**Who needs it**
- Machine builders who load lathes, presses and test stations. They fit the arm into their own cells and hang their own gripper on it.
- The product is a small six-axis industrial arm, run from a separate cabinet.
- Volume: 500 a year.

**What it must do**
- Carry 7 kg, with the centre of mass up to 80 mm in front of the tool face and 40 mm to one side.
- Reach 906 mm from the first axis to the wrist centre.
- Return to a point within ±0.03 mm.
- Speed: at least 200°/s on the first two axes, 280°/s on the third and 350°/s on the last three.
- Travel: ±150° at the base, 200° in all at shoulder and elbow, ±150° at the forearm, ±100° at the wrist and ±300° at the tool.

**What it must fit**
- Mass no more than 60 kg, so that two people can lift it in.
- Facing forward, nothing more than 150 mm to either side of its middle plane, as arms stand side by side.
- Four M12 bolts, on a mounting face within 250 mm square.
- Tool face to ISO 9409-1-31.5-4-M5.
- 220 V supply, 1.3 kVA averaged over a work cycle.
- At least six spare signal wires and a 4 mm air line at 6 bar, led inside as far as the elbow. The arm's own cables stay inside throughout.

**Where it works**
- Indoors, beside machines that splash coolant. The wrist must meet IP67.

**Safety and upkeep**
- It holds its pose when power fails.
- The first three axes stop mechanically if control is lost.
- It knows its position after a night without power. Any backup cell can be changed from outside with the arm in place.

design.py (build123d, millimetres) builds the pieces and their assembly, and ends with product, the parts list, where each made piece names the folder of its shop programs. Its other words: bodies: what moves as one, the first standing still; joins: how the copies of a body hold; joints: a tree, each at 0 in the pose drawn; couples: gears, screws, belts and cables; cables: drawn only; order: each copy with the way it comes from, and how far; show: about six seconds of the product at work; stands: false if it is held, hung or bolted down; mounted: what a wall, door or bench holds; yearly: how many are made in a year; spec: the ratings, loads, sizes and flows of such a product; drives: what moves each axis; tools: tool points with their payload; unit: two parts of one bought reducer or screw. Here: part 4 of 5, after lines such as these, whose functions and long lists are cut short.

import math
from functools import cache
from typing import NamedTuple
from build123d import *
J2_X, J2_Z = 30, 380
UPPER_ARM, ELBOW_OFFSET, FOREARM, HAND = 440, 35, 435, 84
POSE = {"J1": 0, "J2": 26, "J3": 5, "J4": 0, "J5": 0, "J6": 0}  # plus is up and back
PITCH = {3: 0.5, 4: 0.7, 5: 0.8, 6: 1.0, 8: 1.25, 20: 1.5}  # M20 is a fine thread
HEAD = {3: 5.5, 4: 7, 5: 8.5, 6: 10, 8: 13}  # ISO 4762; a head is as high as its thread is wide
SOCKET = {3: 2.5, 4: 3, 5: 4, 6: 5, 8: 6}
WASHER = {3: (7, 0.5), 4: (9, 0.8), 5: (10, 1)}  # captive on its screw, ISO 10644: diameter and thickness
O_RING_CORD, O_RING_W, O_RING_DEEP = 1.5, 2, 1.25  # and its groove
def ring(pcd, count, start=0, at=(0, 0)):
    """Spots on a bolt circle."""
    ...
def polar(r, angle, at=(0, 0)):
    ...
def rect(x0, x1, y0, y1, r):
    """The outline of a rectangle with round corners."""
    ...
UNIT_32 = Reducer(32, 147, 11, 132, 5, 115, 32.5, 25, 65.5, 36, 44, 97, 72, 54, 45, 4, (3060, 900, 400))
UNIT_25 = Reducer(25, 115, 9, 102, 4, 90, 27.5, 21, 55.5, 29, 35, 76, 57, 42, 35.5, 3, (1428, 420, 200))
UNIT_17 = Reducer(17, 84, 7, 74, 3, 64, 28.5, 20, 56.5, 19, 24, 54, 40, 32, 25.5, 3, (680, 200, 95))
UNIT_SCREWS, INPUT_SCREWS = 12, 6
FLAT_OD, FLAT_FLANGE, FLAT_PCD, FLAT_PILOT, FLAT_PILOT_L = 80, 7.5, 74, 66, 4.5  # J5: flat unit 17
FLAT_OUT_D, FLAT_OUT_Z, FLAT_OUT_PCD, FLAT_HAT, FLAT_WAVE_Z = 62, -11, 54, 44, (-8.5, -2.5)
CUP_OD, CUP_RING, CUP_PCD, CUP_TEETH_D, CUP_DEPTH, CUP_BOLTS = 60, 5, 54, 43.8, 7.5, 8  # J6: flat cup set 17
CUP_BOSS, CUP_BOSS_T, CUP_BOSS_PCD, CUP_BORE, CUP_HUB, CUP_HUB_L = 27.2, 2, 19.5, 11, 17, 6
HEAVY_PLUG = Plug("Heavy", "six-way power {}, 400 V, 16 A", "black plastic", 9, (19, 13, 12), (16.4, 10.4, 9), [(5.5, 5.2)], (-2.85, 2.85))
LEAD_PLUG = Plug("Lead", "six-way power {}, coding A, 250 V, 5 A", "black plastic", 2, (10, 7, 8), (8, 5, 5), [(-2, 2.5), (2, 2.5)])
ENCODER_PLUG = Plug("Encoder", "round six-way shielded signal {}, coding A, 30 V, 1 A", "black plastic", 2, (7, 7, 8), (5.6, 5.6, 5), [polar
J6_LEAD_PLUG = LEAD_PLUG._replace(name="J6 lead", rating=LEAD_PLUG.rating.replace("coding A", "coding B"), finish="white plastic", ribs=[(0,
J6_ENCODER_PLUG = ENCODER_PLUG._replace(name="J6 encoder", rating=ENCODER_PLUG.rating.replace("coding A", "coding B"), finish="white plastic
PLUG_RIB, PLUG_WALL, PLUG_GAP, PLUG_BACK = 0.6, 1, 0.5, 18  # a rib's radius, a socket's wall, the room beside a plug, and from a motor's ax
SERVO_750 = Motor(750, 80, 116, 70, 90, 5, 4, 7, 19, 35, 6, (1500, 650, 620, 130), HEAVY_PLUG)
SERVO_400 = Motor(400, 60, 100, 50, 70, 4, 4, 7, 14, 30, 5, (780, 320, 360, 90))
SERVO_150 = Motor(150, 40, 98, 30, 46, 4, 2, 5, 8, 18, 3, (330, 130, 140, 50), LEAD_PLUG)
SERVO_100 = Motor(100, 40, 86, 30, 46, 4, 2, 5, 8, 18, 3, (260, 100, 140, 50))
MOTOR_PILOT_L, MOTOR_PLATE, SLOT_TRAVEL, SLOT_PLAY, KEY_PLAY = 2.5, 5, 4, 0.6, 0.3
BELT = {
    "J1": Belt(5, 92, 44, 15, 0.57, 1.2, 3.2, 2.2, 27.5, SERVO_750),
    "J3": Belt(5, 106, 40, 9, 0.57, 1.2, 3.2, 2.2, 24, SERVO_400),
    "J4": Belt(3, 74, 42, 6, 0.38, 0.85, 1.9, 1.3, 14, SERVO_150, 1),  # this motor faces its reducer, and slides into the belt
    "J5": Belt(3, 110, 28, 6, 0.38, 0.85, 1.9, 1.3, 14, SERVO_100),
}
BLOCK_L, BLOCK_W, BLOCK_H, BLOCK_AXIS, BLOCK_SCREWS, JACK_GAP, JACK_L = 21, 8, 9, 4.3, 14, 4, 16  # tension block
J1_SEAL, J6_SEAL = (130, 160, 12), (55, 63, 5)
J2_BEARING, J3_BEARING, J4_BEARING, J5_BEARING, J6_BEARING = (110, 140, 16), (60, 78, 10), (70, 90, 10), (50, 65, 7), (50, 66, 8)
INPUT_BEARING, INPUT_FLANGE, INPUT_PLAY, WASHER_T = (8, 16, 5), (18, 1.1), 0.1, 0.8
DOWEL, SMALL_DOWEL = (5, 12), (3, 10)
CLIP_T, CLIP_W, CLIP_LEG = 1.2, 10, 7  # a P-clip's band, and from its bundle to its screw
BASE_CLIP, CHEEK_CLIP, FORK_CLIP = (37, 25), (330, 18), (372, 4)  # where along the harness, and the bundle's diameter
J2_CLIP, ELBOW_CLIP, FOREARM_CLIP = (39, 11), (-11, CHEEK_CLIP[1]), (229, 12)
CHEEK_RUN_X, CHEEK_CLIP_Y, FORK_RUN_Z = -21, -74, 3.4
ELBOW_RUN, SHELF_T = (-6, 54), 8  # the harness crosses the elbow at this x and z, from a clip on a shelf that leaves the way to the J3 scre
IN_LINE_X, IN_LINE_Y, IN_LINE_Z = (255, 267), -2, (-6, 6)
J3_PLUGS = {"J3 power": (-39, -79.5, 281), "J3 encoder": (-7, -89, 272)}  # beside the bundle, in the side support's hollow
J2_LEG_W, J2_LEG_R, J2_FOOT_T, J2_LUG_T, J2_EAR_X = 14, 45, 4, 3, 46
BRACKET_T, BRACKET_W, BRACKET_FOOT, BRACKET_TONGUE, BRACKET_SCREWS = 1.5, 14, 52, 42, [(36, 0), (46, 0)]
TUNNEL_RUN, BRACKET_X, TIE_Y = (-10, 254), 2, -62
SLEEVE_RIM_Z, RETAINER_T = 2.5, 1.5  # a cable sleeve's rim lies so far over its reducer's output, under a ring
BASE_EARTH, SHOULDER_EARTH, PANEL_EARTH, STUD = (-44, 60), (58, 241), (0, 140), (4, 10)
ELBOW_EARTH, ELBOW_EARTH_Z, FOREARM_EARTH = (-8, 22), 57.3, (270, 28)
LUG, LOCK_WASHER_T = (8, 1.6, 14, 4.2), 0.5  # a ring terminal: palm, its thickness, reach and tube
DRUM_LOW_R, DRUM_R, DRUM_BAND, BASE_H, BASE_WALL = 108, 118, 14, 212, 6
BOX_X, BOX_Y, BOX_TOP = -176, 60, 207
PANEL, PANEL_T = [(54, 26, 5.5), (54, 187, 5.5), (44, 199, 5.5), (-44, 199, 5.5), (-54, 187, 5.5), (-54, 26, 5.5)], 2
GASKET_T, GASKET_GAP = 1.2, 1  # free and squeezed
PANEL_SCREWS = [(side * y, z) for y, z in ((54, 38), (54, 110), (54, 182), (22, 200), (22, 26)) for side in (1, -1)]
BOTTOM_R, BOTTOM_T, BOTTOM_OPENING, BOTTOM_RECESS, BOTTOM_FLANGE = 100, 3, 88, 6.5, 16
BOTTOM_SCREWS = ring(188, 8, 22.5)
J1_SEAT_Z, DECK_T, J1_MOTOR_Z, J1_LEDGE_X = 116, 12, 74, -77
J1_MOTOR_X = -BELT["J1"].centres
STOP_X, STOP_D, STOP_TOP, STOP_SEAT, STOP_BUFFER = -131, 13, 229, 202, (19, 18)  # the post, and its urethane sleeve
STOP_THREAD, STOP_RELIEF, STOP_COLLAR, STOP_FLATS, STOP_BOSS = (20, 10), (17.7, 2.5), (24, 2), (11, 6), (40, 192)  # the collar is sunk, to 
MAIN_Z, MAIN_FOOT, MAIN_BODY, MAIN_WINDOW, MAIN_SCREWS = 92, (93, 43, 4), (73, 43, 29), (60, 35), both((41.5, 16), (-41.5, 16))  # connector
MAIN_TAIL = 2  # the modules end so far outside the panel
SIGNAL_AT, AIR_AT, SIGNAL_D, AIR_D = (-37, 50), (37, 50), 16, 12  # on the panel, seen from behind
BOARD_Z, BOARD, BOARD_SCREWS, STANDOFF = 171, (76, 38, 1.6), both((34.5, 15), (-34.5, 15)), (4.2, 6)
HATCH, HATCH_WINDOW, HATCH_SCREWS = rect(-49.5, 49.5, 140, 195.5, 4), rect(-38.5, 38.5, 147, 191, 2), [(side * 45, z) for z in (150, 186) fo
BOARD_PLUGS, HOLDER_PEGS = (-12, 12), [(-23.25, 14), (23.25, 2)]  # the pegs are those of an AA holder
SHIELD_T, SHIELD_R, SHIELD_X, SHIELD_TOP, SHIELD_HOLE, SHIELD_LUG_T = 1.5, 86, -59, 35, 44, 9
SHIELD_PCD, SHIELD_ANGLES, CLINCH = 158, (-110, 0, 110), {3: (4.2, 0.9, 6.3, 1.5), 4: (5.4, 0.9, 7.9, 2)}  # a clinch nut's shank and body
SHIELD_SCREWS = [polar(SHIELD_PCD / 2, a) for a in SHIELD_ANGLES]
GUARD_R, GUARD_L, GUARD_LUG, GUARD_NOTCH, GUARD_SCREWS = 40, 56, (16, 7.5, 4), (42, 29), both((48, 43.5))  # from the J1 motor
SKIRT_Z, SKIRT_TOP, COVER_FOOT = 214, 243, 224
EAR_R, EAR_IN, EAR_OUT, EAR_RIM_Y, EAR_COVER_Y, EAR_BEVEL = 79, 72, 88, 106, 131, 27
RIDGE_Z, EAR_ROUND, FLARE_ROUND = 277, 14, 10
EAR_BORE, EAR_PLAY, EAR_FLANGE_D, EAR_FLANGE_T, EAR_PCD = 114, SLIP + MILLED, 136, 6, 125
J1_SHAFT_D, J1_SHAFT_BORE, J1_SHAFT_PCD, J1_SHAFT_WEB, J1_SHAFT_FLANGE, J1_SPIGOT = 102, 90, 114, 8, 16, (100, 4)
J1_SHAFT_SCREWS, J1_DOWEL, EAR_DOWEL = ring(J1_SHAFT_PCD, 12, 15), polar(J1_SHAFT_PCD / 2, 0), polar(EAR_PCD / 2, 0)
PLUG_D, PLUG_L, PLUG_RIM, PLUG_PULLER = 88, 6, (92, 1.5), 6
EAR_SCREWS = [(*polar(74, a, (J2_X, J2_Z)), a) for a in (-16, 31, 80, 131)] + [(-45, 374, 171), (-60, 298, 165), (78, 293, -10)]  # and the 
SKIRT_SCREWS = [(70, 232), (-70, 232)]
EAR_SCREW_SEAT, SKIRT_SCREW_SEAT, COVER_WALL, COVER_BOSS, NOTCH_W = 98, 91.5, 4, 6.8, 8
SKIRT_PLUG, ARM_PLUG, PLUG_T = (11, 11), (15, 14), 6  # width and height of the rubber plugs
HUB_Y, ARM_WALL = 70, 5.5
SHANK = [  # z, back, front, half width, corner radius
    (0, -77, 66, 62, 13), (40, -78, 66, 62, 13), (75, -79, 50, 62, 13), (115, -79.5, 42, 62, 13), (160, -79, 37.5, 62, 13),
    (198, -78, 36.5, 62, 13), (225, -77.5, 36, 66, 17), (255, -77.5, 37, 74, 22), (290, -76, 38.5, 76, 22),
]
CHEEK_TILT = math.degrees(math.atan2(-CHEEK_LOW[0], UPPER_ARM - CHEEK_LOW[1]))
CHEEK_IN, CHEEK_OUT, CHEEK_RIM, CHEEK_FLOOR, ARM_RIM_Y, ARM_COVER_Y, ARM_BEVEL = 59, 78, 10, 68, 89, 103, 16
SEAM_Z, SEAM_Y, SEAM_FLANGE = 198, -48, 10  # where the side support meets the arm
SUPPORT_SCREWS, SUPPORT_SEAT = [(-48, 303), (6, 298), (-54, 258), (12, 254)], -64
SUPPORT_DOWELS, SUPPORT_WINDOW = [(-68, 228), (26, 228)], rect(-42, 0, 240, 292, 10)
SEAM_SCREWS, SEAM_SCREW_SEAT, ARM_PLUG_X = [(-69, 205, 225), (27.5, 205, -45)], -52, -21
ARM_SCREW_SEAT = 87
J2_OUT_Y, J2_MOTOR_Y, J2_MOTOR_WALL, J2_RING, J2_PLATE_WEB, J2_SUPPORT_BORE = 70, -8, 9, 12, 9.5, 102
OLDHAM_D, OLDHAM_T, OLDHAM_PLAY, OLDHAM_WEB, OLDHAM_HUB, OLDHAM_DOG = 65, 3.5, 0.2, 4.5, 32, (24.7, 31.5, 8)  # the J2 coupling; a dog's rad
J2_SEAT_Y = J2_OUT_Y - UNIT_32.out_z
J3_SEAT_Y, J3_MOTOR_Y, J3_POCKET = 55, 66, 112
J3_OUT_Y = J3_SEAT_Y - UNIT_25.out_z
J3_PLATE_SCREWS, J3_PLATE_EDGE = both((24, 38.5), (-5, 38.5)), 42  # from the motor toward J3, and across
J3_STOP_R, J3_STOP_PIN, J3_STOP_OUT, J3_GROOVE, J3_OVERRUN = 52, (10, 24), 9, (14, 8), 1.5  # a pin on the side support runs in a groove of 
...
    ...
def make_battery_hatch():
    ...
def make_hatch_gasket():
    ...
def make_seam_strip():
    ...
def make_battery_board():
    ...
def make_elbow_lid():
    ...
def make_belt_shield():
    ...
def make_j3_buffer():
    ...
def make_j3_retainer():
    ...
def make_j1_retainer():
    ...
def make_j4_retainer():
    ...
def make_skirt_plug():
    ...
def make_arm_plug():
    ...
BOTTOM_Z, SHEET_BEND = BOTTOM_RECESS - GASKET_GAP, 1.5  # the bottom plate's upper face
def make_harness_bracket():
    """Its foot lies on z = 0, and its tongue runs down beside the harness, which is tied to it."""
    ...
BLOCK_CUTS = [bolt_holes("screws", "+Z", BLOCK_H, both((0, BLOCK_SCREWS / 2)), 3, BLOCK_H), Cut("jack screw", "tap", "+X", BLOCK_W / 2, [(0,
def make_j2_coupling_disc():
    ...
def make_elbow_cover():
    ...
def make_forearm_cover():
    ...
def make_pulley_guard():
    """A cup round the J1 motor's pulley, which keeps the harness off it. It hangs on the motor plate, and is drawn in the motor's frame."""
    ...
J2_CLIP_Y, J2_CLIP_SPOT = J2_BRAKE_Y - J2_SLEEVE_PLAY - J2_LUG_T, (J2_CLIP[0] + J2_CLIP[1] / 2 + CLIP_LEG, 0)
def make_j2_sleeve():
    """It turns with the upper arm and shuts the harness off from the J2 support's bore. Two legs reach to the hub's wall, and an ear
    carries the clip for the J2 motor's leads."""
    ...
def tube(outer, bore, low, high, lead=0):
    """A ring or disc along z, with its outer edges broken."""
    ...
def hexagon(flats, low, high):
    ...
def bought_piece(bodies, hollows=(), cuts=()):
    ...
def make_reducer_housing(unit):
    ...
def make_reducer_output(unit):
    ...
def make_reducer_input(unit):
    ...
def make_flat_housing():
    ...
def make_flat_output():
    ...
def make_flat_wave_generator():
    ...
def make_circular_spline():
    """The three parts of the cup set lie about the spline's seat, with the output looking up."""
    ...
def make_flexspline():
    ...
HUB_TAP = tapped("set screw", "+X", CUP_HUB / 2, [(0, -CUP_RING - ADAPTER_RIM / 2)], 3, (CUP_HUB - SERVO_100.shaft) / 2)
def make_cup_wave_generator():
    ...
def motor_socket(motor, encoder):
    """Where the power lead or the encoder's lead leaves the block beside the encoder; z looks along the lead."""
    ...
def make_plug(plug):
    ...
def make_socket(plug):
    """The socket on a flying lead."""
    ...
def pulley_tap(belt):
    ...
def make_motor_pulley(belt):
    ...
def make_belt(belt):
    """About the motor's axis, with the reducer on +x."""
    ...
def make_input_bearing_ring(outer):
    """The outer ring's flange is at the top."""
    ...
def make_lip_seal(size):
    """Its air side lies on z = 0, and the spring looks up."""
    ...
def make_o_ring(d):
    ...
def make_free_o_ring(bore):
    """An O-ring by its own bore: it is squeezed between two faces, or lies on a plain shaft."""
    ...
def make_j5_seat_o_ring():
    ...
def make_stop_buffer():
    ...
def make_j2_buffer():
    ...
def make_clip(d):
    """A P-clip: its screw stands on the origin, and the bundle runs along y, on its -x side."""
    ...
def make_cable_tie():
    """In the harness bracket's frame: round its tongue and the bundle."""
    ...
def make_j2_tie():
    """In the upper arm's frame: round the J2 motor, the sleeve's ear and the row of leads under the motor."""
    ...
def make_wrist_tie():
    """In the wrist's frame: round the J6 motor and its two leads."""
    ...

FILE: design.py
def make_main_connector():
    """Bulkhead housing, filled by its two modules; the plug comes from +z, and the leads leave through the panel's window."""
    outline = lambda w, h, r: rect(-w / 2, w / 2, -h / 2, h / 2, r)
    (w, h, top), (inner_w, inner_h) = MAIN_BODY, MAIN_WINDOW
    pegs = [prism([(x, top - 12, 2.5)], "Y", -h / 2 - 3, h / 2 + 3) for x in (-w / 4, w / 4)]
    power, signal = [(7 * j - 18, 6 * (i - 2)) for i in range(5) for j in range(4)], [(3 * j + 10, 3.4 * (i - 4)) for i in range(9) for j in range(4)]
    return bought_piece([prism(outline(*MAIN_FOOT[:2], 5), "Z", 0, MAIN_FOOT[2]), slab(outline(w, h, 7), [(1, 0), (top - 7, 0), (top, -3)], axis="Z"), *pegs],
                        [prism(outline(inner_w, inner_h, 3), "Z", 0, MAIN_TAIL)],
                        [bolt_holes("screws", "+Z", MAIN_FOOT[2], MAIN_SCREWS, 4, MAIN_FOOT[2]), *(Cut("contacts", "pocket", "+Z", top, spots, d, 6) for spots, d in ((power, 3), (signal, 1.5)))])


SIGNAL_TAIL, AIR_TAIL = 15, 14

def make_signal_socket():
    return bought_piece([tube(SIGNAL_D + 4, 0, 0, 4, 0.4), tube(SIGNAL_D, 0, -SIGNAL_TAIL, 0)], [tube(12, 8.4, -5, 4)], [Cut("contacts", "pocket", "+Z", 4, ring(5.5, 7) + CENTRE, 1.2, 8)])


def make_air_union():
    return bought_piece([hexagon(AIR_D + 2, 0, 5), tube(AIR_D, 0, -AIR_TAIL, 0), tube(AIR_D - 2, 0, 5, 12, 0.6)], [tube(4.2, 0, -AIR_TAIL, 12)])


def make_ring_terminal():
    """Its palm lies on z = 0, and the wire leaves along x."""
    palm, t, reach, d = LUG
    barrel = lambda r, start: prism([(0, d / 2, r)], "X", start, reach)
    return bought_piece([prism([(0, 0, palm / 2), (palm - 1, 0, d / 2 - 0.5)], "Z", 0, t), barrel(d / 2 - 0.05, reach / 2)], [tube(4.3, 0, 0, t), barrel(d / 2 - t / 2, reach / 2 + 2)])


def make_nut(d, flats, height):
    return bought_piece([hexagon(flats, 0, height)], [tube(d, 0, 0, height)])


def make_clinch_nut(d):
    shank, sunk, body, height = CLINCH[d]
    return bought_piece([tube(shank, d, -sunk, 0), tube(body, d, 0, height)])


def make_standoff():
    return bought_piece([tube(STANDOFF[0], 3, 0, STANDOFF[1])])


def make_earth_stud():
    return bought_piece([tube(STUD[0], 0, 0, STUD[1], 0.4)])


def make_lock_washer():
    """Its teeth bite through the oxide under a ring terminal."""
    return bought_piece([tube(LUG[0], 4.3, 0, LOCK_WASHER_T)], [Rot(0, 0, a) * block(LUG[0] / 2 - 1, LUG[0], -0.2, 0.2, 0, 1) for a in range(0, 360, 36)])


def make_dowel(size):
    return bought_piece([tube(size[0], 0, 0, size[1], 0.08 * size[0])])


def make_end_washer():
    return bought_piece([tube(9, 3.2, 0, WASHER_T)])


def make_screw(name):
    """A screw by its standard's name, as "ISO4762 M4x12"."""
    standard, size = name.split(" M")
    d, length = map(int, size.split("x"))
    shank, key = tube(d, 0, -length, 0, 0.6 * PITCH[d]), SOCKET[d]
    if standard == "ISO4026":
        return bought_piece([shank], [hexagon(d / 2, -0.4 * length, 0)])
    shank += tube(d, 0, -1, 0)
    if standard == "ISO4017":
        return bought_piece([shank, hexagon(1.75 * d, 0, 0.7 * d)])
    if standard == "ISO7380":
        return bought_piece([shank, turned([(0, 0), (0.95 * d, 0), (0.95 * d, 0.08 * d), (0.75 * d, 0.35 * d), (0.4 * d, 0.55 * d), (0, 0.55 * d)])], [hexagon(key - 0.5, 0.2 * d, d)])
    head = [(0, 0), (HEAD[d] / 2, 0), (HEAD[d] / 2, 0.9 * d), (HEAD[d] / 2 - 0.1 * d, d), (0, d)]
    washer = [tube(WASHER[d][0], 0, -WASHER[d][1], 0)] if standard == "ISO10644" else []
    return bought_piece([shank, turned(head), *washer], [hexagon(key, 0.45 * d, d)])


# ================================================================ where the pieces lie
BASE = Location()
ARM = Pos(J2_X, 0, J2_Z) * Rot(0, -POSE["J2"], 0)
ELBOW = ARM * Pos(0, 0, UPPER_ARM) * Rot(0, -POSE["J3"], 0)
FORE = ELBOW * Pos(0, 0, ELBOW_OFFSET)
WRIST = FORE * Pos(FOREARM, 0, 0)
J2_SPOT, J3_SPOT, SIDES = (J2_X, J2_Z), (0, UPPER_ARM), (("-Y", -1), ("+Y", 1))
LINKS = ["base", "shoulder", "upper arm", "elbow", "forearm", "wrist", "flange"]
CARRIER = {"J1": "base", "J2": "upper arm", "J3": "upper arm", "J4": "elbow", "J5": "forearm", "J6": "wrist"}  # the link that carries motor and reducer
SERVO = {"J1": SERVO_750, "J2": SERVO_750, "J3": SERVO_400, "J4": SERVO_150, "J5": SERVO_100, "J6": SERVO_100}
HOLLOW = {"J1": UNIT_32, "J2": UNIT_32, "J3": UNIT_25, "J4": UNIT_17}
MOTOR = {
    "J1": facing("-Z", J1_MOTOR_Z, (J1_MOTOR_X, 0)),
    "J2": ARM * facing("+Y", J2_MOTOR_Y),
    "J3": ARM * facing("+Y", J3_MOTOR_Y, on_cheek(BELT["J3"].centres), CHEEK_TILT - 90),
    "J4": ELBOW * facing("+X", J4_PLATE_X - MOTOR_PLATE, (0, J4_MOTOR_Z), 90),
    "J5": FORE * facing("+Y", J5_MOTOR_Y, (J5_MOTOR_X, 0)),
    "J6": WRIST * facing("+X", J6_MOTOR_X),
}
ENCODER = {j: MOTOR[j] * Rot(0, 0, turn) for j, turn in {"J1": 90, "J2": -90, "J3": 90, "J4": -90, "J5": 90, "J6": 90}.items()}
UNIT = {
    "J1": facing("+Z", J1_SEAT_Z),
    "J2": ARM * facing("+Y", J2_SEAT_Y),
    "J3": ARM * facing("-Y", J3_SEAT_Y, J3_SPOT),
    "J4": ELBOW * facing("+X", J4_SEAT_X, J4_SPOT[0]),
    "J5": WRIST * facing("+Y", J5_SEAT_Y),
    "J6": WRIST * facing("+X", J6_SEAT_X),
}
OUTPUT = {**UNIT, "J2": facing("+Y", J2_SEAT_Y, J2_SPOT), "J3": ELBOW * facing("-Y", J3_SEAT_Y)}
INPUT = {**UNIT, "J3": UNIT["J3"] * Rot(0, 0, 90 - CHEEK_TILT), "J4": UNIT["J4"] * Rot(0, 0, 90)}
INPUT_FACE = {j: INPUT[j] * Pos(0, 0, unit.in_z) for j, unit in HOLLOW.items()}
TENSIONER = {j: MOTOR[j] * Pos(edge + JACK_GAP + BLOCK_W / 2, 0, 0) for j, edge in (("J1", J1_EDGE), ("J3", J3_PLATE_EDGE), ("J5", J5_PLATE_EDGE))}
TENSIONER["J4"] = MOTOR["J4"] * facing("-Z", MOTOR_PLATE, (J4_BLOCK_Z - J4_MOTOR_Z, -J4_JACK_Y))
SLOTS = {"J1": (5, 16, J1_SLOTS), "J3": (4, 12, J3_PLATE_SCREWS), "J4": (4, 12, J4_SLOTS), "J5": (3, 10, J5_PLATE_SCREWS)}
PANEL_AT = facing("-X", BOX_X - GASKET_GAP)
HATCH_AT = PANEL_AT * Pos(0, 0, PANEL_T + GASKET_GAP)
BOARD_AT = HATCH_AT * facing("-Z", PANEL_T - STANDOFF[1], (0, BOARD_Z), 180)
MAIN_AT = PANEL_AT * Pos(0, MAIN_Z, PANEL_T)
CLINCH_NUTS = [Pos(*BASE_CLIP_SPOT, SHIELD_TOP)] + [MAIN_AT * facing("-Z", -PANEL_T, spot) for spot in MAIN_SCREWS]
ELBOW_COVER_AT = ELBOW * facing("-X", ELBOW_BACK)
SIGNALS = [PANEL_AT * Pos(*SIGNAL_AT, PANEL_T), ELBOW_COVER_AT * Pos(*ELBOW_SIGNAL_AT, ELBOW_COVER_T)]
UNIONS = [PANEL_AT * Pos(*AIR_AT, PANEL_T), ELBOW_COVER_AT * Pos(*ELBOW_AIR_AT, ELBOW_COVER_T)]
WALLS = [PANEL_T, ELBOW_COVER_WALL]
EARS = [facing(up, side * EAR_FACE, J2_SPOT) for up, side in SIDES]
ARM_COVERS = [ARM * facing(up, side * CHEEK_OUT, J3_SPOT, side * (90 + CHEEK_TILT)) for up, side in SIDES]
FORE_COVERS = [FORE * facing(up, side * FORK_OUT) for up, side in SIDES]
J5_SUPPORT_AT, NOSE_AT = WRIST * facing("-Y", -FORK_OUT), WRIST * facing("+X", HEAD_X)
BRACKET_AT = facing("-Y", -EAR_OUT, (BRACKET_X, TUNNEL_RUN[1]))
CLIPS = {
    "base": [facing("-Z", SHIELD_TOP - SHIELD_T, BASE_CLIP_SPOT, 90)],
    "J2": [ARM * facing("-Y", J2_CLIP_Y, J2_CLIP_SPOT)],
    "cheek": [ARM * facing("-Y", CHEEK_CLIP_Y, CHEEK_CLIP_SPOT)],
    "elbow": [ELBOW * facing("+Z", SHELF_Z, ELBOW_CLIP_SPOT)],
    "forearm": [FORE * facing("-Y", FORK_WALL_Y, FOREARM_CLIP_SPOT, -90)],
    "fork": [FORE * facing("-Y", -FORK_OUT, spot, turn) for spot, turn in zip(FORK_CLIP_SPOTS, (90, -90))],
}
EARTHS = {
    "base": facing("-Z", J1_SEAT_Z - DECK_T, BASE_EARTH, 180),
    "shoulder": facing("-Y", -EAR_OUT, SHOULDER_EARTH, 180),
    "elbow": ELBOW * facing("+Z", ELBOW_EARTH_Z, ELBOW_EARTH, -90),
    "forearm": FORE * facing("-Y", FORK_WALL_Y, FOREARM_EARTH, 220),
    "panel": PANEL_AT * facing("-Z", 0, PANEL_EARTH, 90),
}
EARTHED = list(EARTHS)[:-1]
TERMINALS = {name: place * Pos(0, 0, LOCK_WASHER_T) for name, place in EARTHS.items()}
J6_OUT = WRIST * facing("+X", J6_OUT_X)
BEARINGS = {  # size, place, and the links of its outer and inner ring. J2 to J5: the outer ring is glued on its shoulder, the inner one floats on its journal
    "J2": (J2_BEARING, ARM * facing("+Y", -HUB_Y), "upper arm", "shoulder"),
    "J3": (J3_BEARING, ELBOW * facing("+Y", -FORE_Y), "elbow", "upper arm"),
    "J4": (J4_BEARING, FORE * facing("-X", ELBOW_FRONT - 1), "elbow", "forearm"),
    "J5": (J5_BEARING, WRIST * facing("+Y", WRIST_Y[0]), "wrist", "forearm"),
    "J6": (J6_BEARING, WRIST * facing("+X", J6_BEARING_X), "wrist", "flange"),
}
INPUT_BEARINGS = [UNIT["J5"] * facing(up, J5_BEARINGS_Z + INPUT_BEARING[2]) for up in ("-Z", "+Z")]
DOWELS = {  # on the joint face, and the body that each moves with
    **{f"support {k}": (ARM * facing("-Y", SEAM_Y, spot), "upper arm") for k, spot in enumerate(SUPPORT_DOWELS, 1)},
    "J1": (facing("+Z", SKIRT_Z, J1_DOWEL), "shoulder"),
    "J2": (EARS[1] * Pos(*EAR_DOWEL), "shoulder"),
    "J4": (FORE * facing("+X", EXTENSION_X[0], J4_DOWEL), "forearm"),
    "fork": (FORE * facing("+X", EXTENSION_X[1], FORK_DOWEL), "forearm"),
}
PLUGS = {f"{j} {kind}": ENCODER[j] * motor_socket(SERVO[j], kind == "encoder") for j in SERVO for kind in ("power", "encoder")}
MOTOR_LEADS = dict(PLUGS)
# The flying leads of J3 are plugged under the near arm cover, those of the wrist's motors in the fork, under its near cover.
IN_LINE = {name: "upper arm" if name in J3_PLUGS else "forearm" for name in PLUGS if not SERVO[name[:2]].socket}
PLUGS.update({name: ARM * facing("-Z", z, (x, y), 90) for name, (x, y, z) in J3_PLUGS.items()})
PLUGS.update({name: FORE * facing("+Y", IN_LINE_Y, (IN_LINE_X[k % 2], IN_LINE_Z[k // 2])) for k, name in enumerate(n for n in IN_LINE if n not in J3_PLUGS)})
POWER_PLUGS = {"J1": HEAVY_PLUG, "J2": HEAVY_PLUG, "J3": HEAVY_PLUG, "J4": LEAD_PLUG, "J5": LEAD_PLUG, "J6": J6_LEAD_PLUG}
PLUG_OF = {name: POWER_PLUGS[name[:2]] if name.endswith("power") else J6_ENCODER_PLUG if name.startswith("J6") else ENCODER_PLUG for name in PLUGS}


def leads_with(plug, names=PLUGS):
    return [name for name in names if PLUG_OF[name] is plug]


class Screws(NamedTuple):
    """The screws of one joint: their size, the body that they move with, and the face that their heads bear on."""

    size: str
    body: str
    frame: Location
    up: str
    at: float
    spots: list

    @property
    def name(self):
        return self.size if self.size.startswith("ISO") else "ISO4762 " + self.size

    @property
    def places(self):
        return [self.frame * facing(self.up, self.at, spot) for spot in self.spots]


def set_screw(body, motor, frame, tap):
    """It bears on the motor's key, and fills its thread."""
    length = min(round(tap.at - motor.key_top), tap.d + 1)
    return Screws(f"ISO4026 M{tap.d}x{length}", body, frame, "+X", motor.key_top + length, tap.spots)


def washer_screws(d, length, body, frame, up, at, spots):
    """Their washers lie on the face."""
    return Screws(f"ISO10644 M{d}x{length}", body, frame, up, at + way(up).Z * WASHER[d][1], spots)


# Cap screws are of class 12.9. All screws go in with medium threadlocker, which also seals the holes that go through.
SCREWS = {
    **{f"{j} reducer": Screws(size, CARRIER[j], UNIT[j], "+Z", HOLLOW[j].flange, ring(HOLLOW[j].pcd, UNIT_SCREWS)) for j, size in zip(HOLLOW, ("M5x20", "M5x20", "M4x16", "M3x14"))},
    **{f"{j} output": Screws(size, body, OUTPUT[j], "+Z", HOLLOW[j].out_z + web, ring(HOLLOW[j].out_pcd, UNIT_SCREWS))
       for j, size, body, web in (("J1", "M5x16", "shoulder", J1_SHAFT_WEB + RETAINER_T), ("J2", "M5x16", "shoulder", J2_PLATE_WEB),
                                  ("J3", "M4x14", "elbow", J3_WEB + RETAINER_T), ("J4", "M3x10", "forearm", J4_SHAFT_WEB + RETAINER_T))},
    **{f"{j} pulley": Screws(size, f"{j} input", INPUT_FACE[j], "-Z", -INPUT_WEB[HOLLOW[j].in_screw], ring(HOLLOW[j].in_pcd, INPUT_SCREWS)) for j, size in (("J1", "M4x12"), ("J3", "M3x8"), ("J4", "M3x8"))},
    **{f"{j} motor": Screws(size, CARRIER[j], MOTOR[j], "-Z", -SERVO[j].flange, SERVO[j].holes) for j, size in zip(SERVO, ("M5x12", "M5x16", "M4x12", "M4x10", "M4x10", "M4x10"))},
    **{f"{j} plate": washer_screws(d, length, CARRIER[j], MOTOR[j], *(("-Z", 0) if j == "J4" else ("+Z", MOTOR_PLATE)), spots) for j, (d, length, spots) in SLOTS.items()},
    **{f"{link} earth": washer_screws(4, 8, link, TERMINALS[link], "+Z", LUG[1], CENTRE) for link in EARTHED},
    **{f"{j} key": set_screw(f"{j} rotor", belt.motor, MOTOR[j], pulley_tap(belt)) for j, belt in BELT.items()},
    **{f"{j} block": Screws("M3x14", CARRIER[j], place, "+Z", BLOCK_H, BLOCK_CUTS[0].spots) for j, place in TENSIONER.items()},
    **{f"{j} jack": Screws(f"ISO4017 M4x{JACK_L}", CARRIER[j], place, "+X", JACK_L - JACK_GAP - BLOCK_W / 2, BLOCK_CUTS[1].spots) for j, place in TENSIONER.items()},
    "bottom plate": Screws("ISO7380 M4x10", "base", BASE, "-Z", BOTTOM_Z - BOTTOM_T, BOTTOM_SCREWS),
    "belt shield": Screws("ISO7380 M4x8", "base", BASE, "-Z", SHIELD_TOP - SHIELD_T, SHIELD_SCREWS),
    "guard": Screws("M3x8", "base", MOTOR["J1"], "+Z", MOTOR_PLATE + GUARD_LUG[2], GUARD_SCREWS),
    **{f"{name} clip": Screws(f"ISO7380 M4x{length}", body, CLIPS[name][0], "+Z", 2 * CLIP_T, CENTRE)
       for name, length, body in (("base", 8, "base"), ("J2", 10, "upper arm"), ("cheek", 8, "upper arm"), ("elbow", 8, "elbow"), ("forearm", 8, "forearm"))},
    "fork clips": Screws("ISO7380 M4x8", "forearm", FORE, "-Y", -FORK_OUT - 2 * CLIP_T, FORK_CLIP_SPOTS),
    "bracket": Screws("ISO7380 M4x8", "shoulder", BRACKET_AT, "+Z", BRACKET_T, BRACKET_SCREWS),
    "clamp ring": Screws("M3x8", "flange", J6_OUT, "-Z", CLAMP_FLOOR + 3, CLAMP_RING_SCREWS),
    "panel": Screws("ISO7380 M4x8", "base", PANEL_AT, "+Z", PANEL_T, PANEL_SCREWS),
    "hatch": Screws("ISO7380 M3x8", "base", HATCH_AT, "+Z", PANEL_T, HATCH_SCREWS),
    "main connector": Screws("M4x8", "base", MAIN_AT, "+Z", MAIN_FOOT[2], MAIN_SCREWS),
    "board": Screws("M3x6", "base", BOARD_AT, "+Z", BOARD[2], BOARD_SCREWS),
    "J1 shaft": Screws("M6x25", "shoulder", BASE, "-Z", SKIRT_Z - J1_SHAFT_FLANGE, J1_SHAFT_SCREWS),
    **{f"{up} ear": Screws("M5x16", "shoulder", ear, "+Z", EAR_FLANGE_T, EAR_HOLES.spots) for (up, _), ear in zip(SIDES, EARS)},
    **{f"{up} shoulder cover": Screws("M4x16", "shoulder", BASE, up, side * EAR_SCREW_SEAT, EAR_SCREWS) for up, side in SIDES},
    **{f"{up} skirt": Screws("M4x10", "shoulder", BASE, up, side * SKIRT_SCREW_SEAT, SKIRT_SCREWS) for up, side in SIDES},
    "puller": Screws(f"ISO4026 M{PLUG_PULLER}x6", "shoulder", BASE, "+Z", RIDGE_Z + PLUG_RIM[1] - 0.3, CENTRE),
    "J2 coupling": Screws("ISO7380 M4x8", "J2 rotor", INPUT_FACE["J2"], "-Z", OLDHAM_SINK - OLDHAM_WEB, OLDHAM_SCREWS),
    "J2 key": set_screw("J2 rotor", SERVO_750, INPUT_FACE["J2"], J2_HUB_TAP),
    "J2 sleeve": Screws("M3x10", "upper arm", ARM, "-Y", J2_MOTOR_Y - J2_FOOT_T, J2_SLEEVE_SCREWS),
    "side support": Screws("M5x25", "upper arm", ARM, "-Y", SUPPORT_SEAT, SUPPORT_SCREWS),
    "seam": Screws("M5x12", "upper arm", ARM, "-Y", SEAM_SCREW_SEAT, SEAM_SCREWS),
    **{f"{up} arm cover": Screws("M4x16", "upper arm", ARM, up, side * ARM_SCREW_SEAT, CHEEK_SCREWS) for up, side in SIDES},
    "elbow cover": Screws("M4x10", "elbow", ELBOW_COVER_AT, "+Z", ELBOW_COVER_SEAT, ELBOW_COVER_SCREWS),
    "lid": Screws("ISO7380 M3x8", "elbow", ELBOW, "+Z", LID_Z + LID_T, LID_SCREWS),
    "extension": Screws("M4x16", "forearm", FORE, "+X", EXTENSION_X[0] + EXTENSION_WEB, J4_SHAFT.cuts[1].spots),
    "fork": Screws("M4x16", "forearm", FORE, "+X", FORK_FLANGE_X, FORK_SCREWS),
    "J5 reducer": Screws("M3x14", "forearm", UNIT["J5"], "+Z", J5_TOP, ring(FLAT_PCD, UNIT_SCREWS)),
    "J5 input": Screws("M3x8", "J5 input", UNIT["J5"], "-Z", FLAT_WAVE_Z[0] - WASHER_T, CENTRE),
    "J5 output": Screws("M3x10", "wrist", UNIT["J5"], "-Z", FLAT_OUT_Z - J5_WEB, J5_OUT_SCREWS),
    "J5 output, sunk": Screws("ISO7380 M3x8", "wrist", UNIT["J5"], "-Z", FLAT_OUT_Z - J5_WEB + J5_SINK[1], J5_SUNK_SCREWS),
    "J5 support": Screws("M3x8", "forearm", J5_SUPPORT_AT, "+Z", J5_SUPPORT_T, J5_SUPPORT_SCREWS),
    **{f"{up} forearm cover": Screws("M3x12", "forearm", FORE, up, side * FORE_SCREW_SEAT, FORE_COVER_SCREWS + FORE_INNER_SCREWS) for up, side in SIDES},
    "J6 key": set_screw("J6 rotor", SERVO_100, UNIT["J6"], HUB_TAP),
    "J6 adapter's plug": Screws("ISO4026 M3x4", "wrist", MOTOR["J6"], "+X", CUP_OD / 2 - 0.3, [(0, HUB_SCREW_Z)]),
    "J6 reducer": Screws("M3x12", "wrist", MOTOR["J6"], "-Z", ADAPTER_SINK, CUP_SCREWS),
    "J6 output": Screws("M4x8", "flange", J6_OUT, "-Z", -CUP_BOSS_T, CUP_BOSS_SCREWS),
    "cap": Screws("M3x20", "wrist", WRIST, "+X", CAP_SEAT, CAP_SPOTS),
    "wrist plug": Screws("ISO4026 M{}x{}".format(*WRIST_PLUG), "wrist", WRIST * WRIST_PORT_TURN, "-Y", WRIST_PORT.level(0.5), WRIST_PORT.spots),
}


def screws(name):
    """All copies of one screw, in their places."""
    screw = make_screw(name)
    return [place * screw for joint in SCREWS.values() if joint.name == name for place in joint.places]


# ================================================================ harness
LEADS = {  # diameter, place across the base, and place in the round bundle
    "J2 power": (6.5, 26.3, -2.6, -7.7), "J2 encoder": (4, 17.2, 3, -6.5), "shoulder earth": (3.5, 21.1, 7.4, -6.4),
    "signal": (4, -SIGNAL_AT[0], -6.5, -2.2), "J4 power": (4, 12.9, -2.2, -2.2), "J5 power": (4, 8.6, 2.2, -2.2), "J5 encoder": (4, 4.3, 6.5, -2.2),
    "air": (4, -AIR_AT[0], -6.5, 2.2), "J4 encoder": (4, 0, -2.2, 2.2), "J6 power": (4, -4.3, 2.2, 2.2), "J6 encoder": (4, -8.6, 6.5, 2.2),
    "elbow earth": (3, -12.4, -1.7, 5.9), "forearm earth": (3, -15.7, 1.7, 5.9), "J3 encoder": (4, -19.5, 5.5, 6.4), "J3 power": (5.5, -26.3, -6.1, 7),
}
ROW_X, ROW_Z, FLOOR_RUN_Z, SIDE_RUN_Y = -168, 88, 29.5, 47.5  # the thin leads drop behind the J1 motor and pass under the guard; the thick ones go round it
BASE_LOOP = [(-92, 0), (-28, 60), (36, 62), (68, 38), (70, 0), (0, 0)]  # a service loop under the shield, ahead of the clip, lets the panel come off
J3_WINDOW_RUN = {"J3 power": [(-42, -35, 160), (-39, -26, 251)], "J3 encoder": [(-11, -37, 170), (-10, -25.5, 243)]}  # beside the bundle, up to the side support's window
J3_FLYING = {  # the corners of the J3 motor's own leads, from their sockets
    "J3 power": [(-1, -71.5, 312), (-10, -73, 248.5), (-6.5, -44, 248)],
    "J3 encoder": [(19, -86, 294), (19, -84, 270), (-2.5, -80, 255), (-7, -44, 253)],
}
J2_LOOP, J2_LOOP_Y = [(-43, 280, 205), (-34, 361, 130)], -103  # the slack for J2 lies under the near cover: its corners, and the way out of each
J2_MOTOR_LOOP = {  # the J2 motor's own leads lie in an S, which lets them wrap round the others when the arm leans back
    "J2 power": [(73, -99, 247), (3, -93, 321), (97, -107, 341)],
    "J2 encoder": [(53, -102, 261), (0, -99, 322), (81, -108, 323)],
}
J2_ORDER, J2_EARTHS = ["signal", "air", "J4 power", "J4 encoder", "J3 power", "J3 encoder", "J5 power", "J6 power", "J5 encoder", "J6 encoder"], ["elbow earth", "forearm earth"]
J2_ROW_X = 19.2
J2_ROW = {name: (4.1 * k - J2_ROW_X + 0.75 * ((k > 3) + (k > 4)), -SERVO_750.frame / 2 - LEADS[name][0] / 2 - 0.1) for k, name in enumerate(J2_ORDER)}  # tied side by side under the J2 motor
J2_ROW.update({name: ((J2_ROW[J2_ORDER[k]][0] + J2_ROW[J2_ORDER[k + 1]][0]) / 2, -45.1) for name, k in zip(J2_EARTHS, (2, 6))})
FORE_BUNDLE = dict(zip(("forearm earth", "J6 power", "J5 power", "J5 encoder", "J6 encoder"), ring(7, 5, 70)))  # y and z, through J4
J5_COIL, J5_COIL_Y, J5_COIL_ANGLE = {"J6 power": 13.2, "J6 encoder": 18.3}, (-51.5, -22.6), 1670  # the slack for J5 is two coils in the support's bore
LEAD_BEND, FLYING_LEAD, LEAD_START_X = 3.2, 14.6, BOX_X - GASKET_GAP - PANEL_T - MAIN_TAIL
HAIRPINS = {  # the short leads from the panel have their slack beside the J1 motor
    "J1 power": [(LEAD_START_X, -24, 94.5), (-170, -24, 94.5), (-149, -45, 94.5), (-110, -45, 94.5), (-110, -45, 136.5), (-159, -45, 136.5)],
    "J1 encoder": [(LEAD_START_X, -24, 101), (-172, -24, 101), (-149, -51, 101), (-112, -51, 101), (-112, -51, 130), (-166, -47, 130), (-164, -42, 186.5)],
    "base earth": [(LEAD_START_X, 26, 96), (-172, 26, 96), (-152, 46, 96), (-135, 46, 96), (-135, 46, 150), (-110, 46, 150), (-110, 46, 96), (-94, 46, 96)],
}
BATTERY_HAIRPIN = (46, 142, 124)  # the slack for the hatch: how far it reaches to each side, and its two levels
FRAMES = {"base": BASE, "shoulder": BASE, "upper arm": ARM, "elbow": ELBOW, "forearm": FORE, "wrist": WRIST}


def on(body, *spots):
    return [(body, (FRAMES[body] * Pos(spot)).position) for spot in spots]

def into_plug(name, length, sign=1):
    """The last corner of a lead and its end, in the back of its plug; with sign -1, of its socket."""
    end = PLUG_OF[name].body[2] + PLUG_WALL * (sign < 0)
    return [(IN_LINE.get(name, CARRIER[name[:2]]), (PLUGS[name] * Pos(0, 0, sign * (end + out))).position) for out in (length, 0)]


def beside(path, right):
    """The corners of a level path, moved so far to its right."""
    spots = [Vector(spot) for spot in path]
    ways = [(b - a).normalized() for a, b in zip(spots, spots[1:])]
    return [tuple(at + (u + v).cross(way("+Z")) * right / (1 + u.dot(v)))[:2] for at, u, v in zip(spots[1:], ways, ways[1:])]


def into_terminal(name, length):
    return [(name if name in LINKS else "base", (TERMINALS[name] * Pos(LUG[2] + out, 0, LUG[3] / 2)).position) for out in (length, 0)]


def through_base(name):
    """From the panel, round the loop under the shield, through the clip and up the J1 sleeve."""
    d, y, a, b = LEADS[name]
    side, low = math.copysign(1, y), SHIELD_TOP - SHIELD_T - CLIP_T - BASE_CLIP[1] / 2 + a
    if name in ("signal", "air"):
        x, z = BOX_X - GASKET_GAP - PANEL_T + (SIGNAL_TAIL if name == "signal" else AIR_TAIL), SIGNAL_AT[1]
        way_in = [(x, y, z), (-155, y, z), (-146, y, FLOOR_RUN_Z), (-118, side * 30, FLOOR_RUN_Z), (-92 - side * 8, side * 26, FLOOR_RUN_Z)]
    elif d > 4:
        way_in = [(LEAD_START_X, y, ROW_Z), (-170, y, ROW_Z), (-148, side * SIDE_RUN_Y, ROW_Z), (-116, side * SIDE_RUN_Y, 38), (-92, side * 41, FLOOR_RUN_Z)]
    else:
        way_in = [(LEAD_START_X, y, ROW_Z), (ROW_X, y, ROW_Z), (ROW_X, y, FLOOR_RUN_Z), (*beside([(ROW_X, 0), *BASE_LOOP[:2]], -y)[0], FLOOR_RUN_Z)]
    return on("base", *way_in, *((*spot, low) for spot in beside(BASE_LOOP, b)), (a, b, low)) + on("shoulder", (a, b, 175), (TUNNEL_RUN[0] + a, b, TUNNEL_RUN[1] + b))


def route(name):
    """The corners of a lead, from the panel to its end."""
    d, _, a, b = LEADS[name]
    end, corners, (x_run, z_run) = name.split()[0], through_base(name), TUNNEL_RUN
    if end == "shoulder":
        return corners + on(end, (x_run + a, J2_LOOP_Y, z_run + b)) + into_terminal(end, 18)
    if end == "J2":
        y = J2_CLIP_Y - CLIP_T - J2_CLIP[1] / 2 + (2.2 if d > 5 else -3.4)
        loop = [(x_run + a, J2_LOOP_Y - 2, z_run + b), *J2_MOTOR_LOOP[name]]
        return corners + on("shoulder", *loop) + on("upper arm", (J2_CLIP[0], y, -14), (J2_CLIP[0], y, 5)) + into_plug(name, J2_CLIP[0] - PLUG_BACK + HEAVY_PLUG.body[2] - PLUG_OF[name].body[2])
    out, y = -0.6 * a - 0.8 * b, J2_LOOP_Y - 0.8 * a + 0.6 * b
    corners += on("shoulder", *((x, y, z) for x, z in [(x_run + a, z_run + b), *(polar(1.2 * out, angle, spot) for *spot, angle in J2_LOOP)]))
    x, z = J2_ROW[name]
    k = (x + J2_ROW_X) / 4.3
    layer, y, b = (J2_ORDER + J2_EARTHS).index(name) % 2, -17.5 if name in J2_EARTHS else 2 * k - 39, -b  # the bundle turns over in the hub
    corners += on("upper arm", (-56 + 1.5 * k, -104 - 1.9 * k, z - 5 - 4 * layer), (x, -104 - 1.9 * k, z), (x, y, z),
                  (-53.5 - 5 * layer, y, z - 3 * layer), (-53.5 - 5 * layer, y, 20), (-34 + a, -29 + b, 85))
    if end == "J3":
        return corners + on("upper arm", *J3_WINDOW_RUN[name]) + into_plug(name, J3_PLUGS[name][2] - PLUG_OF[name].body[2] - J3_WINDOW_RUN[name][-1][2])
    x_run, y_run, z_run = CHEEK_RUN_X + a, CHEEK_CLIP_Y - CLIP_T - CHEEK_CLIP[1] / 2 + b, 250 + b
    corners += on("upper arm", (x_run, -28 + b, z_run), (x_run, y_run, z_run), (x_run, y_run, CHEEK_CLIP[0] + 20), (a, y_run, UPPER_ARM - b))
    x, z, y = ELBOW_RUN[0] + a, ELBOW_RUN[1] - b, ELBOW_CLIP[0] + CLIP_W / 2 + LEAD_BEND * d
    corners += on("elbow", (x, -29.5 + b, -b), (x, -29.5 + b, z))
    if end == "elbow":
        return corners + into_terminal(end, 0)[1:]
    if end == "J4":
        return corners + on("elbow", (x, y + 4.2, z)) + into_plug(name, 26 - b)
    if end in ("signal", "air"):
        tail, (y_end, z_end) = (SIGNAL_TAIL, ELBOW_SIGNAL_AT) if end == "signal" else (AIR_TAIL, ELBOW_AIR_AT)
        x_end = ELBOW_BACK - ELBOW_COVER_T + tail
        return corners + on("elbow", (x, y, z), (x - 20, y, z - 6), (x_end + 9, -y_end, z_end), (x_end, -y_end, z_end))
    u, v = FORE_BUNDLE[name]
    corners += on("elbow", (x, y + 10 - a, z), (J4_PLATE_X - 5, u, ELBOW_OFFSET + v))
    y, z = FORK_WALL_Y - CLIP_T - FOREARM_CLIP[1] / 2 + u, FOREARM_CLIP_SPOT[1] + FOREARM_CLIP[1] / 2 + CLIP_LEG + v
    corners += on("forearm", (EXTENSION_X[0], u, v), (EXTENSION_X[1] - 15, y, z), (FOREARM_CLIP[0] + 9, y, z))
    return corners + (into_terminal(end, 8) if end == "forearm" else into_plug(name, y - IN_LINE_Y - PLUG_OF[name].body[2]))


def flying_lead(name):
    """The corners of a motor's own lead, from its in-line socket."""
    j, encoder, bend = name[:2], name.endswith("encoder"), LEAD_BEND * LEADS[name][0]
    at_motor = [(CARRIER[j], (MOTOR_LEADS[name] * Pos(0, 0, out)).position) for out in (bend if j == "J3" else FLYING_LEAD, 0)]
    if j == "J3":
        return into_plug(name, bend, -1)[::-1] + on("upper arm", *J3_FLYING[name]) + at_motor
    y_socket = IN_LINE_Y - PLUG_OF[name].body[2] - PLUG_WALL
    if j == "J5":
        return into_plug(name, y_socket - (FORE.inverse() * Pos(at_motor[0][1])).position.Y, -1)[::-1] + at_motor
    y, z, over = -FORK_OUT - CLIP_T - FORK_CLIP[1] / 2, FORK_RUN_Z * (1 if encoder else -1), 29 if encoder else 24.5
    corners = into_plug(name, y_socket + (41 if encoder else 46), -1)[::-1]
    corners += on("forearm", (J5_MOTOR_X - 20, y + 1, over), (J5_MOTOR_X + 14, y, over), (FORK_CLIP[0] - 14, y, z), (FORK_CLIP[0] + 9, y, z), (FORK_CLIP[0] + 22, J5_COIL_Y[0], z))
    r, (start, stop), count = J5_COIL[name], J5_COIL_Y, round(J5_COIL_ANGLE / 60)
    step = J5_COIL_ANGLE / count
    corners += on("forearm", (FOREARM - 1.3 * r, start, r))
    for k in range(count):
        x, z = polar(r / math.cos(math.radians(step / 2)), 90 - step * (k + 0.5))
        y = start + (stop - start) * k / (count - 1)
        corners += on("forearm", (FOREARM + x, y, z)) if 2 * k < count else on("wrist", (x, y, z))
    return corners + at_motor


def cable(corners, d, name):
    """A lead along its corners, each rounded to a little over three diameters."""
    colour = {"power": "#d9700f", "encoder": "#2f7d3a", "signal": "grey", "air": "#2a62c9", "earth": "#9bc21c", "battery": "red"}[name.split()[-1]]
    (first, start), (last, stop) = corners[0], corners[-1]
    stations = [(first, start, corners[1][1] - start)]
    for (_, before), (body, corner), (_, after) in zip(corners, corners[1:], corners[2:]):
        u, v = (corner - before).normalized(), (after - corner).normalized()
        half, r = math.radians(u.get_angle(v)) / 2, LEAD_BEND * d
        reach = max(r * math.tan(half), d)
        middle = corner + (v - u).normalized() * reach * math.tan(half / 2)
        stations += [(body, corner - u * reach, u), *([(body, middle, u + v)] if half > 0.5 else []), (body, corner + v * reach, v)]
    stations.append((last, stop, stop - corners[-2][1]))
    stations = [s for s, after in zip(stations, stations[1:]) if (s[1] - after[1]).length > 0.3] + stations[-1:]
    return {"d": d, "finish": f"{colour} plastic", "through": [[body, [round(c, 2) for c in at], [round(c, 3) for c in heading.normalized()]] for body, at, heading in stations]}


def leads():
    """Name, diameter and corners of every lead."""
    top, earth = MAIN_Z + MAIN_WINDOW[1] / 2 - 4, LEADS["shoulder earth"][0]
    x, z, (wide, high, low) = BOARD_AT.position.X + BOARD[2] + 2.5, BOARD_Z - BOARD[1] / 2, BATTERY_HAIRPIN
    return [
        *((name, d, route(name)) for name, (d, *_) in LEADS.items()),
        *((name, LEADS[name][0], flying_lead(name)) for name in IN_LINE),
        *((name, d, on("base", *HAIRPINS[name]) + into_plug(name, out)) for name, d, out in (("J1 power", 6.5, 21), ("J1 encoder", 4, 8))),
        ("base earth", earth, on("base", *HAIRPINS["base earth"]) + into_terminal("base", 16)),
        ("panel earth", earth, on("base", (LEAD_START_X, 0, 95), (-169.5, 0, 95), (-169.5, 0, 111)) + into_terminal("panel", 4.5)),
        *(("battery", 2.5, on("base", (x, y, z), (x, y, high), (x, side * wide, high), (x, side * wide, low), (x, y, low), (x, y, top), (LEAD_START_X, y, top))) for y, side in zip(BOARD_PLUGS, (-1, 1))),
    ]


if __name__ == "__main__":
    assembly = Compound(children=[
        BASE * make_base(),  # Base-1
        Pos(0, 0, BOTTOM_Z - BOTTOM_T) * make_bottom_plate(),  # Bottom plate-1
        Pos(0, 0, BOTTOM_RECESS - GASKET_T) * make_bottom_gasket(),  # Bottom gasket-1
        Pos(0, 0, SHIELD_TOP - SHIELD_T) * make_belt_shield(),  # Belt shield-1
        MOTOR["J1"] * make_pulley_guard(),  # Pulley guard-1
        *[place * make_clinch_nut(4) for place in CLINCH_NUTS],  # Clinch nut
        PANEL_AT * make_connector_panel(),  # Connector panel-1
        facing("-X", BOX_X) * make_panel_gasket(),  # Panel gasket-1
        *[PANEL_AT * facing("-Z", 0, spot) * make_clinch_nut(3) for spot in HATCH_SCREWS],  # Hatch nut
        PANEL_AT * Pos(0, 0, PANEL_T) * make_hatch_gasket(),  # Hatch gasket-1
        HATCH_AT * make_battery_hatch(),  # Battery hatch-1
        MAIN_AT * make_main_connector(),  # Main connector-1
        *[place * make_signal_socket() for place in SIGNALS],  # Signal socket
        *[place * facing("-Z", -wall) * make_nut(SIGNAL_D, 19, 3) for place, wall in zip(SIGNALS, WALLS)],  # Signal socket nut
        *[place * make_air_union() for place in UNIONS],  # Air union
        *[place * facing("-Z", -wall) * make_nut(AIR_D, 14, 4) for place, wall in zip(UNIONS, WALLS)],  # Air union nut
        *[BOARD_AT * Pos(x, y, -STANDOFF[1]) * make_standoff() for x, y in BOARD_SCREWS],  # Standoff
        BOARD_AT * make_battery_board(),  # Battery board-1
        Pos(STOP_X, 0, STOP_SEAT) * make_stop_post(),  # Stop post-1
        Pos(STOP_X, 0, STOP_SEAT + STOP_COLLAR[1]) * make_stop_buffer(),  # Stop buffer-1
        facing("-Z", BASE_H - 1) * make_lip_seal(J1_SEAL),  # J1 seal-1
        Pos(0, 0, J1_OUT_Z) * make_j1_shaft(),  # J1 shaft-1
        Pos(0, 0, J1_OUT_Z) * make_j1_sleeve(),  # J1 sleeve-1
        Pos(0, 0, J1_OUT_Z + J1_SHAFT_WEB) * make_j1_retainer(),  # J1 retainer-1
        BASE * make_shoulder(),  # Shoulder-1
        Pos(0, 0, RIDGE_Z) * make_shoulder_plug(),  # Shoulder plug-1
        *[seat * make_j2_buffer() for seat in j2_buffers()],  # J2 buffer
        BASE * make_near_shoulder_cover(),  # Near shoulder cover-1
        BASE * make_far_shoulder_cover(),  # Far shoulder cover-1
        *[Rot(0, 0, turn) * facing("-Y", PLUG_T + 0.5 - DRUM_R, (0, COVER_FOOT + 0.5)) * make_skirt_plug() for turn in (0, 180)],  # Skirt plug
        EARS[0] * make_j2_support(),  # J2 support-1
        EARS[1] * make_j2_output_plate(),  # J2 output plate-1
        *[ear * Pos(0, 0, EAR_RING_Z) * make_o_ring(EAR_BORE) for ear in EARS],  # J2 O-ring
        INPUT_FACE["J2"] * make_j2_coupling(),  # J2 coupling-1
        INPUT_FACE["J2"] * Pos(0, 0, OLDHAM_DISC_Z) * make_j2_coupling_disc(),  # J2 coupling disc-1
        INPUT_FACE["J2"] * make_j2_coupling_hub(),  # J2 coupling hub-1
        INPUT_FACE["J2"] * Pos(0, 0, OLDHAM_DISC_Z + OLDHAM_T / 2) * make_free_o_ring(OLDHAM_HUB),  # Coupling O-ring-1
        ARM * make_j2_sleeve(),  # J2 sleeve-1
        ARM * make_j2_tie(),  # J2 tie-1
        ARM * make_upper_arm(),  # Upper arm-1
        ARM * make_side_support(),  # Side support-1
        *[place * Pos(0, 0, -DOWEL[1] / 2) * make_dowel(DOWEL) for place, _ in DOWELS.values()],  # Dowel
        ARM * facing("-Y", J3_STOP_OUT - CHEEK_IN, J3_STOP_SPOT) * make_dowel(J3_STOP_PIN),  # J3 stop pin-1
        ARM * facing("-Y", PLUG_T - SHANK[0][3], (ARM_PLUG_X, SEAM_Z + 0.5)) * make_arm_plug(),  # Arm plug-1
        *[place * make_arm_cover() for place in ARM_COVERS],  # Arm cover
        ELBOW * make_elbow_housing(),  # Elbow housing-1
        ELBOW_COVER_AT * make_elbow_cover(),  # Elbow cover-1
        ELBOW * Pos(0, 0, LID_Z) * make_elbow_lid(),  # Elbow lid-1
        ELBOW * facing("-Y", J3_OUT_Y - J3_WEB) * make_j3_retainer(),  # J3 retainer-1
        *[ELBOW * facing("-Y", J3_GROOVE[1] - FORE_Y, spot) * make_j3_buffer() for spot in J3_BUFFERS],  # J3 buffer
        FORE * facing("+X", J4_OUT_X) * make_j4_shaft(),  # J4 shaft-1
        FORE * facing("+X", J4_OUT_X) * make_j4_sleeve(),  # J4 sleeve-1
        FORE * facing("+X", J4_OUT_X + J4_SHAFT_WEB) * make_j4_retainer(),  # J4 retainer-1
        FORE * make_extension(),  # Extension-1
        FORE * make_forearm_fork(),  # Forearm fork-1
        *[place * make_forearm_cover() for place in FORE_COVERS],  # Forearm cover
        *[place * facing("-X", FORE_COVER_X) * make_seam_strip() for place in FORE_COVERS],  # Seam strip
        UNIT["J5"] * make_flat_housing(),  # J5 reducer housing-1
        UNIT["J5"] * make_flat_output(),  # J5 reducer output-1
        UNIT["J5"] * make_flat_wave_generator(),  # J5 reducer input-1
        UNIT["J5"] * Pos(0, 0, J5_SEAT_RING_Z) * make_j5_seat_o_ring(),  # J5 seat O-ring-1
        UNIT["J5"] * make_j5_bearing_plate(),  # J5 bearing plate-1
        UNIT["J5"] * Pos(0, 0, J5_RING_Z) * make_o_ring(FLAT_HAT),  # J5 plate O-ring-1
        UNIT["J5"] * make_j5_input_shaft(),  # J5 input shaft-1
        UNIT["J5"] * facing("-Z", FLAT_WAVE_Z[0]) * make_end_washer(),  # End washer-1
        *[place * make_input_bearing_ring(True) for place in INPUT_BEARINGS],  # Input bearing outer ring
        *[place * make_input_bearing_ring(False) for place in INPUT_BEARINGS],  # Input bearing inner ring
        J5_SUPPORT_AT * make_j5_support(),  # J5 support-1
        J5_SUPPORT_AT * Pos(0, 0, J5_SUPPORT_RING_Z) * make_o_ring(FLAT_PILOT),  # J5 support O-ring-1
        J5_SUPPORT_AT * Pos(0, 0, J5_JOURNAL_RING_Z) * make_o_ring(J5_BEARING[0]),  # J5 journal O-ring-1
        WRIST * make_wrist_body(),  # Wrist body-1
        UNIT["J5"] * Pos(0, 0, FLAT_OUT_Z - O_RING_DEEP / 2) * make_free_o_ring(J5_OUT_RING),  # J5 output O-ring-1
        MOTOR["J6"] * make_j6_adapter(),  # J6 adapter-1
        MOTOR["J6"] * Pos(0, 0, O_RING_DEEP / 2) * make_free_o_ring(SERVO_100.pilot),  # J6 O-ring-1
        WRIST * make_wrist_tie(),  # Wrist tie-1
        UNIT["J6"] * make_circular_spline(),  # J6 reducer housing-1
        UNIT["J6"] * make_flexspline(),  # J6 reducer output-1
        UNIT["J6"] * make_cup_wave_generator(),  # J6 reducer input-1
        NOSE_AT * make_nose(),  # Nose-1
        NOSE_AT * Pos(*NOSE_DOWEL, -SMALL_DOWEL[1] / 2) * make_dowel(SMALL_DOWEL),  # Nose dowel-1
        NOSE_AT * Pos(0, 0, NOSE_RING_Z) * make_o_ring(NOSE_SPIGOT[0]),  # Nose O-ring-1
        NOSE_AT * Pos(0, 0, NOSE_L) * make_seal_cap(),  # Seal cap-1
        WRIST * facing("-X", CAP_X) * make_lip_seal(J6_SEAL),  # J6 seal-1
        J6_OUT * make_clamp_ring(),  # Clamp ring-1
        BRACKET_AT * make_harness_bracket(),  # Harness bracket-1
        BRACKET_AT * make_cable_tie(),  # Cable tie-1
        CLIPS["base"][0] * make_clip(BASE_CLIP[1]),  # Base clip-1
        CLIPS["J2"][0] * make_clip(J2_CLIP[1]),  # J2 clip-1
        CLIPS["J2"][0] * facing("-Z", -J2_LUG_T) * make_nut(4, 7, 3.2),  # Clip nut-1
        *[place * make_clip(CHEEK_CLIP[1]) for place in CLIPS["cheek"] + CLIPS["elbow"]],  # Cheek clip
        CLIPS["forearm"][0] * make_clip(FOREARM_CLIP[1]),  # Forearm clip-1
        *[place * make_clip(FORK_CLIP[1]) for place in CLIPS["fork"]],  # Fork clip
        *[PLUGS[name] * make_plug(HEAVY_PLUG) for name in leads_with(HEAVY_PLUG)],  # Heavy plug
        *[PLUGS[name] * make_plug(LEAD_PLUG) for name in leads_with(LEAD_PLUG)],  # Lead plug
        *[PLUGS[name] * make_plug(ENCODER_PLUG) for name in leads_with(ENCODER_PLUG)],  # Encoder plug
        *[PLUGS[name] * make_socket(ENCODER_PLUG) for name in leads_with(ENCODER_PLUG, IN_LINE)],  # Encoder socket
        PLUGS["J3 power"] * make_socket(HEAVY_PLUG),  # Heavy socket-1
        PLUGS["J5 power"] * make_socket(LEAD_PLUG),  # Lead socket-1
        PLUGS["J6 power"] * make_plug(J6_LEAD_PLUG),  # J6 lead plug-1
        PLUGS["J6 power"] * make_socket(J6_LEAD_PLUG),  # J6 lead socket-1
        PLUGS["J6 encoder"] * make_plug(J6_ENCODER_PLUG),  # J6 encoder plug-1
        PLUGS["J6 encoder"] * make_socket(J6_ENCODER_PLUG),  # J6 encoder socket-1
        *[place * make_lock_washer() for place in EARTHS.values()],  # Lock washer
        *[place * make_ring_terminal() for place in TERMINALS.values()],  # Ring terminal
        EARTHS["panel"] * Pos(0, 0, -PANEL_T) * make_earth_stud(),  # Earth stud-1
        TERMINALS["panel"] * Pos(0, 0, LUG[1]) * make_nut(4, 7, 3.2),  # Earth nut-1
        J6_OUT * make_tool_flange(),  # Tool flange-1
        UNIT["J1"] * make_reducer_housing(HOLLOW["J1"]),  # J1 reducer housing-1
        OUTPUT["J1"] * make_reducer_output(HOLLOW["J1"]),  # J1 reducer output-1
        INPUT["J1"] * make_reducer_input(HOLLOW["J1"]),  # J1 reducer input-1
        UNIT["J2"] * make_reducer_housing(HOLLOW["J2"]),  # J2 reducer housing-1
        OUTPUT["J2"] * make_reducer_output(HOLLOW["J2"]),  # J2 reducer output-1
        INPUT["J2"] * make_reducer_input(HOLLOW["J2"]),  # J2 reducer input-1
        UNIT["J3"] * make_reducer_housing(HOLLOW["J3"]),  # J3 reducer housing-1
        OUTPUT["J3"] * make_reducer_output(HOLLOW["J3"]),  # J3 reducer output-1
        INPUT["J3"] * make_reducer_input(HOLLOW["J3"]),  # J3 reducer input-1
        UNIT["J4"] * make_reducer_housing(HOLLOW["J4"]),  # J4 reducer housing-1
        OUTPUT["J4"] * make_reducer_output(HOLLOW["J4"]),  # J4 reducer output-1
        INPUT["J4"] * make_reducer_input(HOLLOW["J4"]),  # J4 reducer input-1
        INPUT_FACE["J1"] * make_j1_pulley(),  # J1 pulley-1
        MOTOR["J1"] * make_j1_motor_plate(),  # J1 motor plate-1

        MOTOR["J1"] * make_motor_pulley(BELT["J1"]),  # J1 motor pulley-1
        MOTOR["J1"] * make_belt(BELT["J1"]),  # J1 belt-1
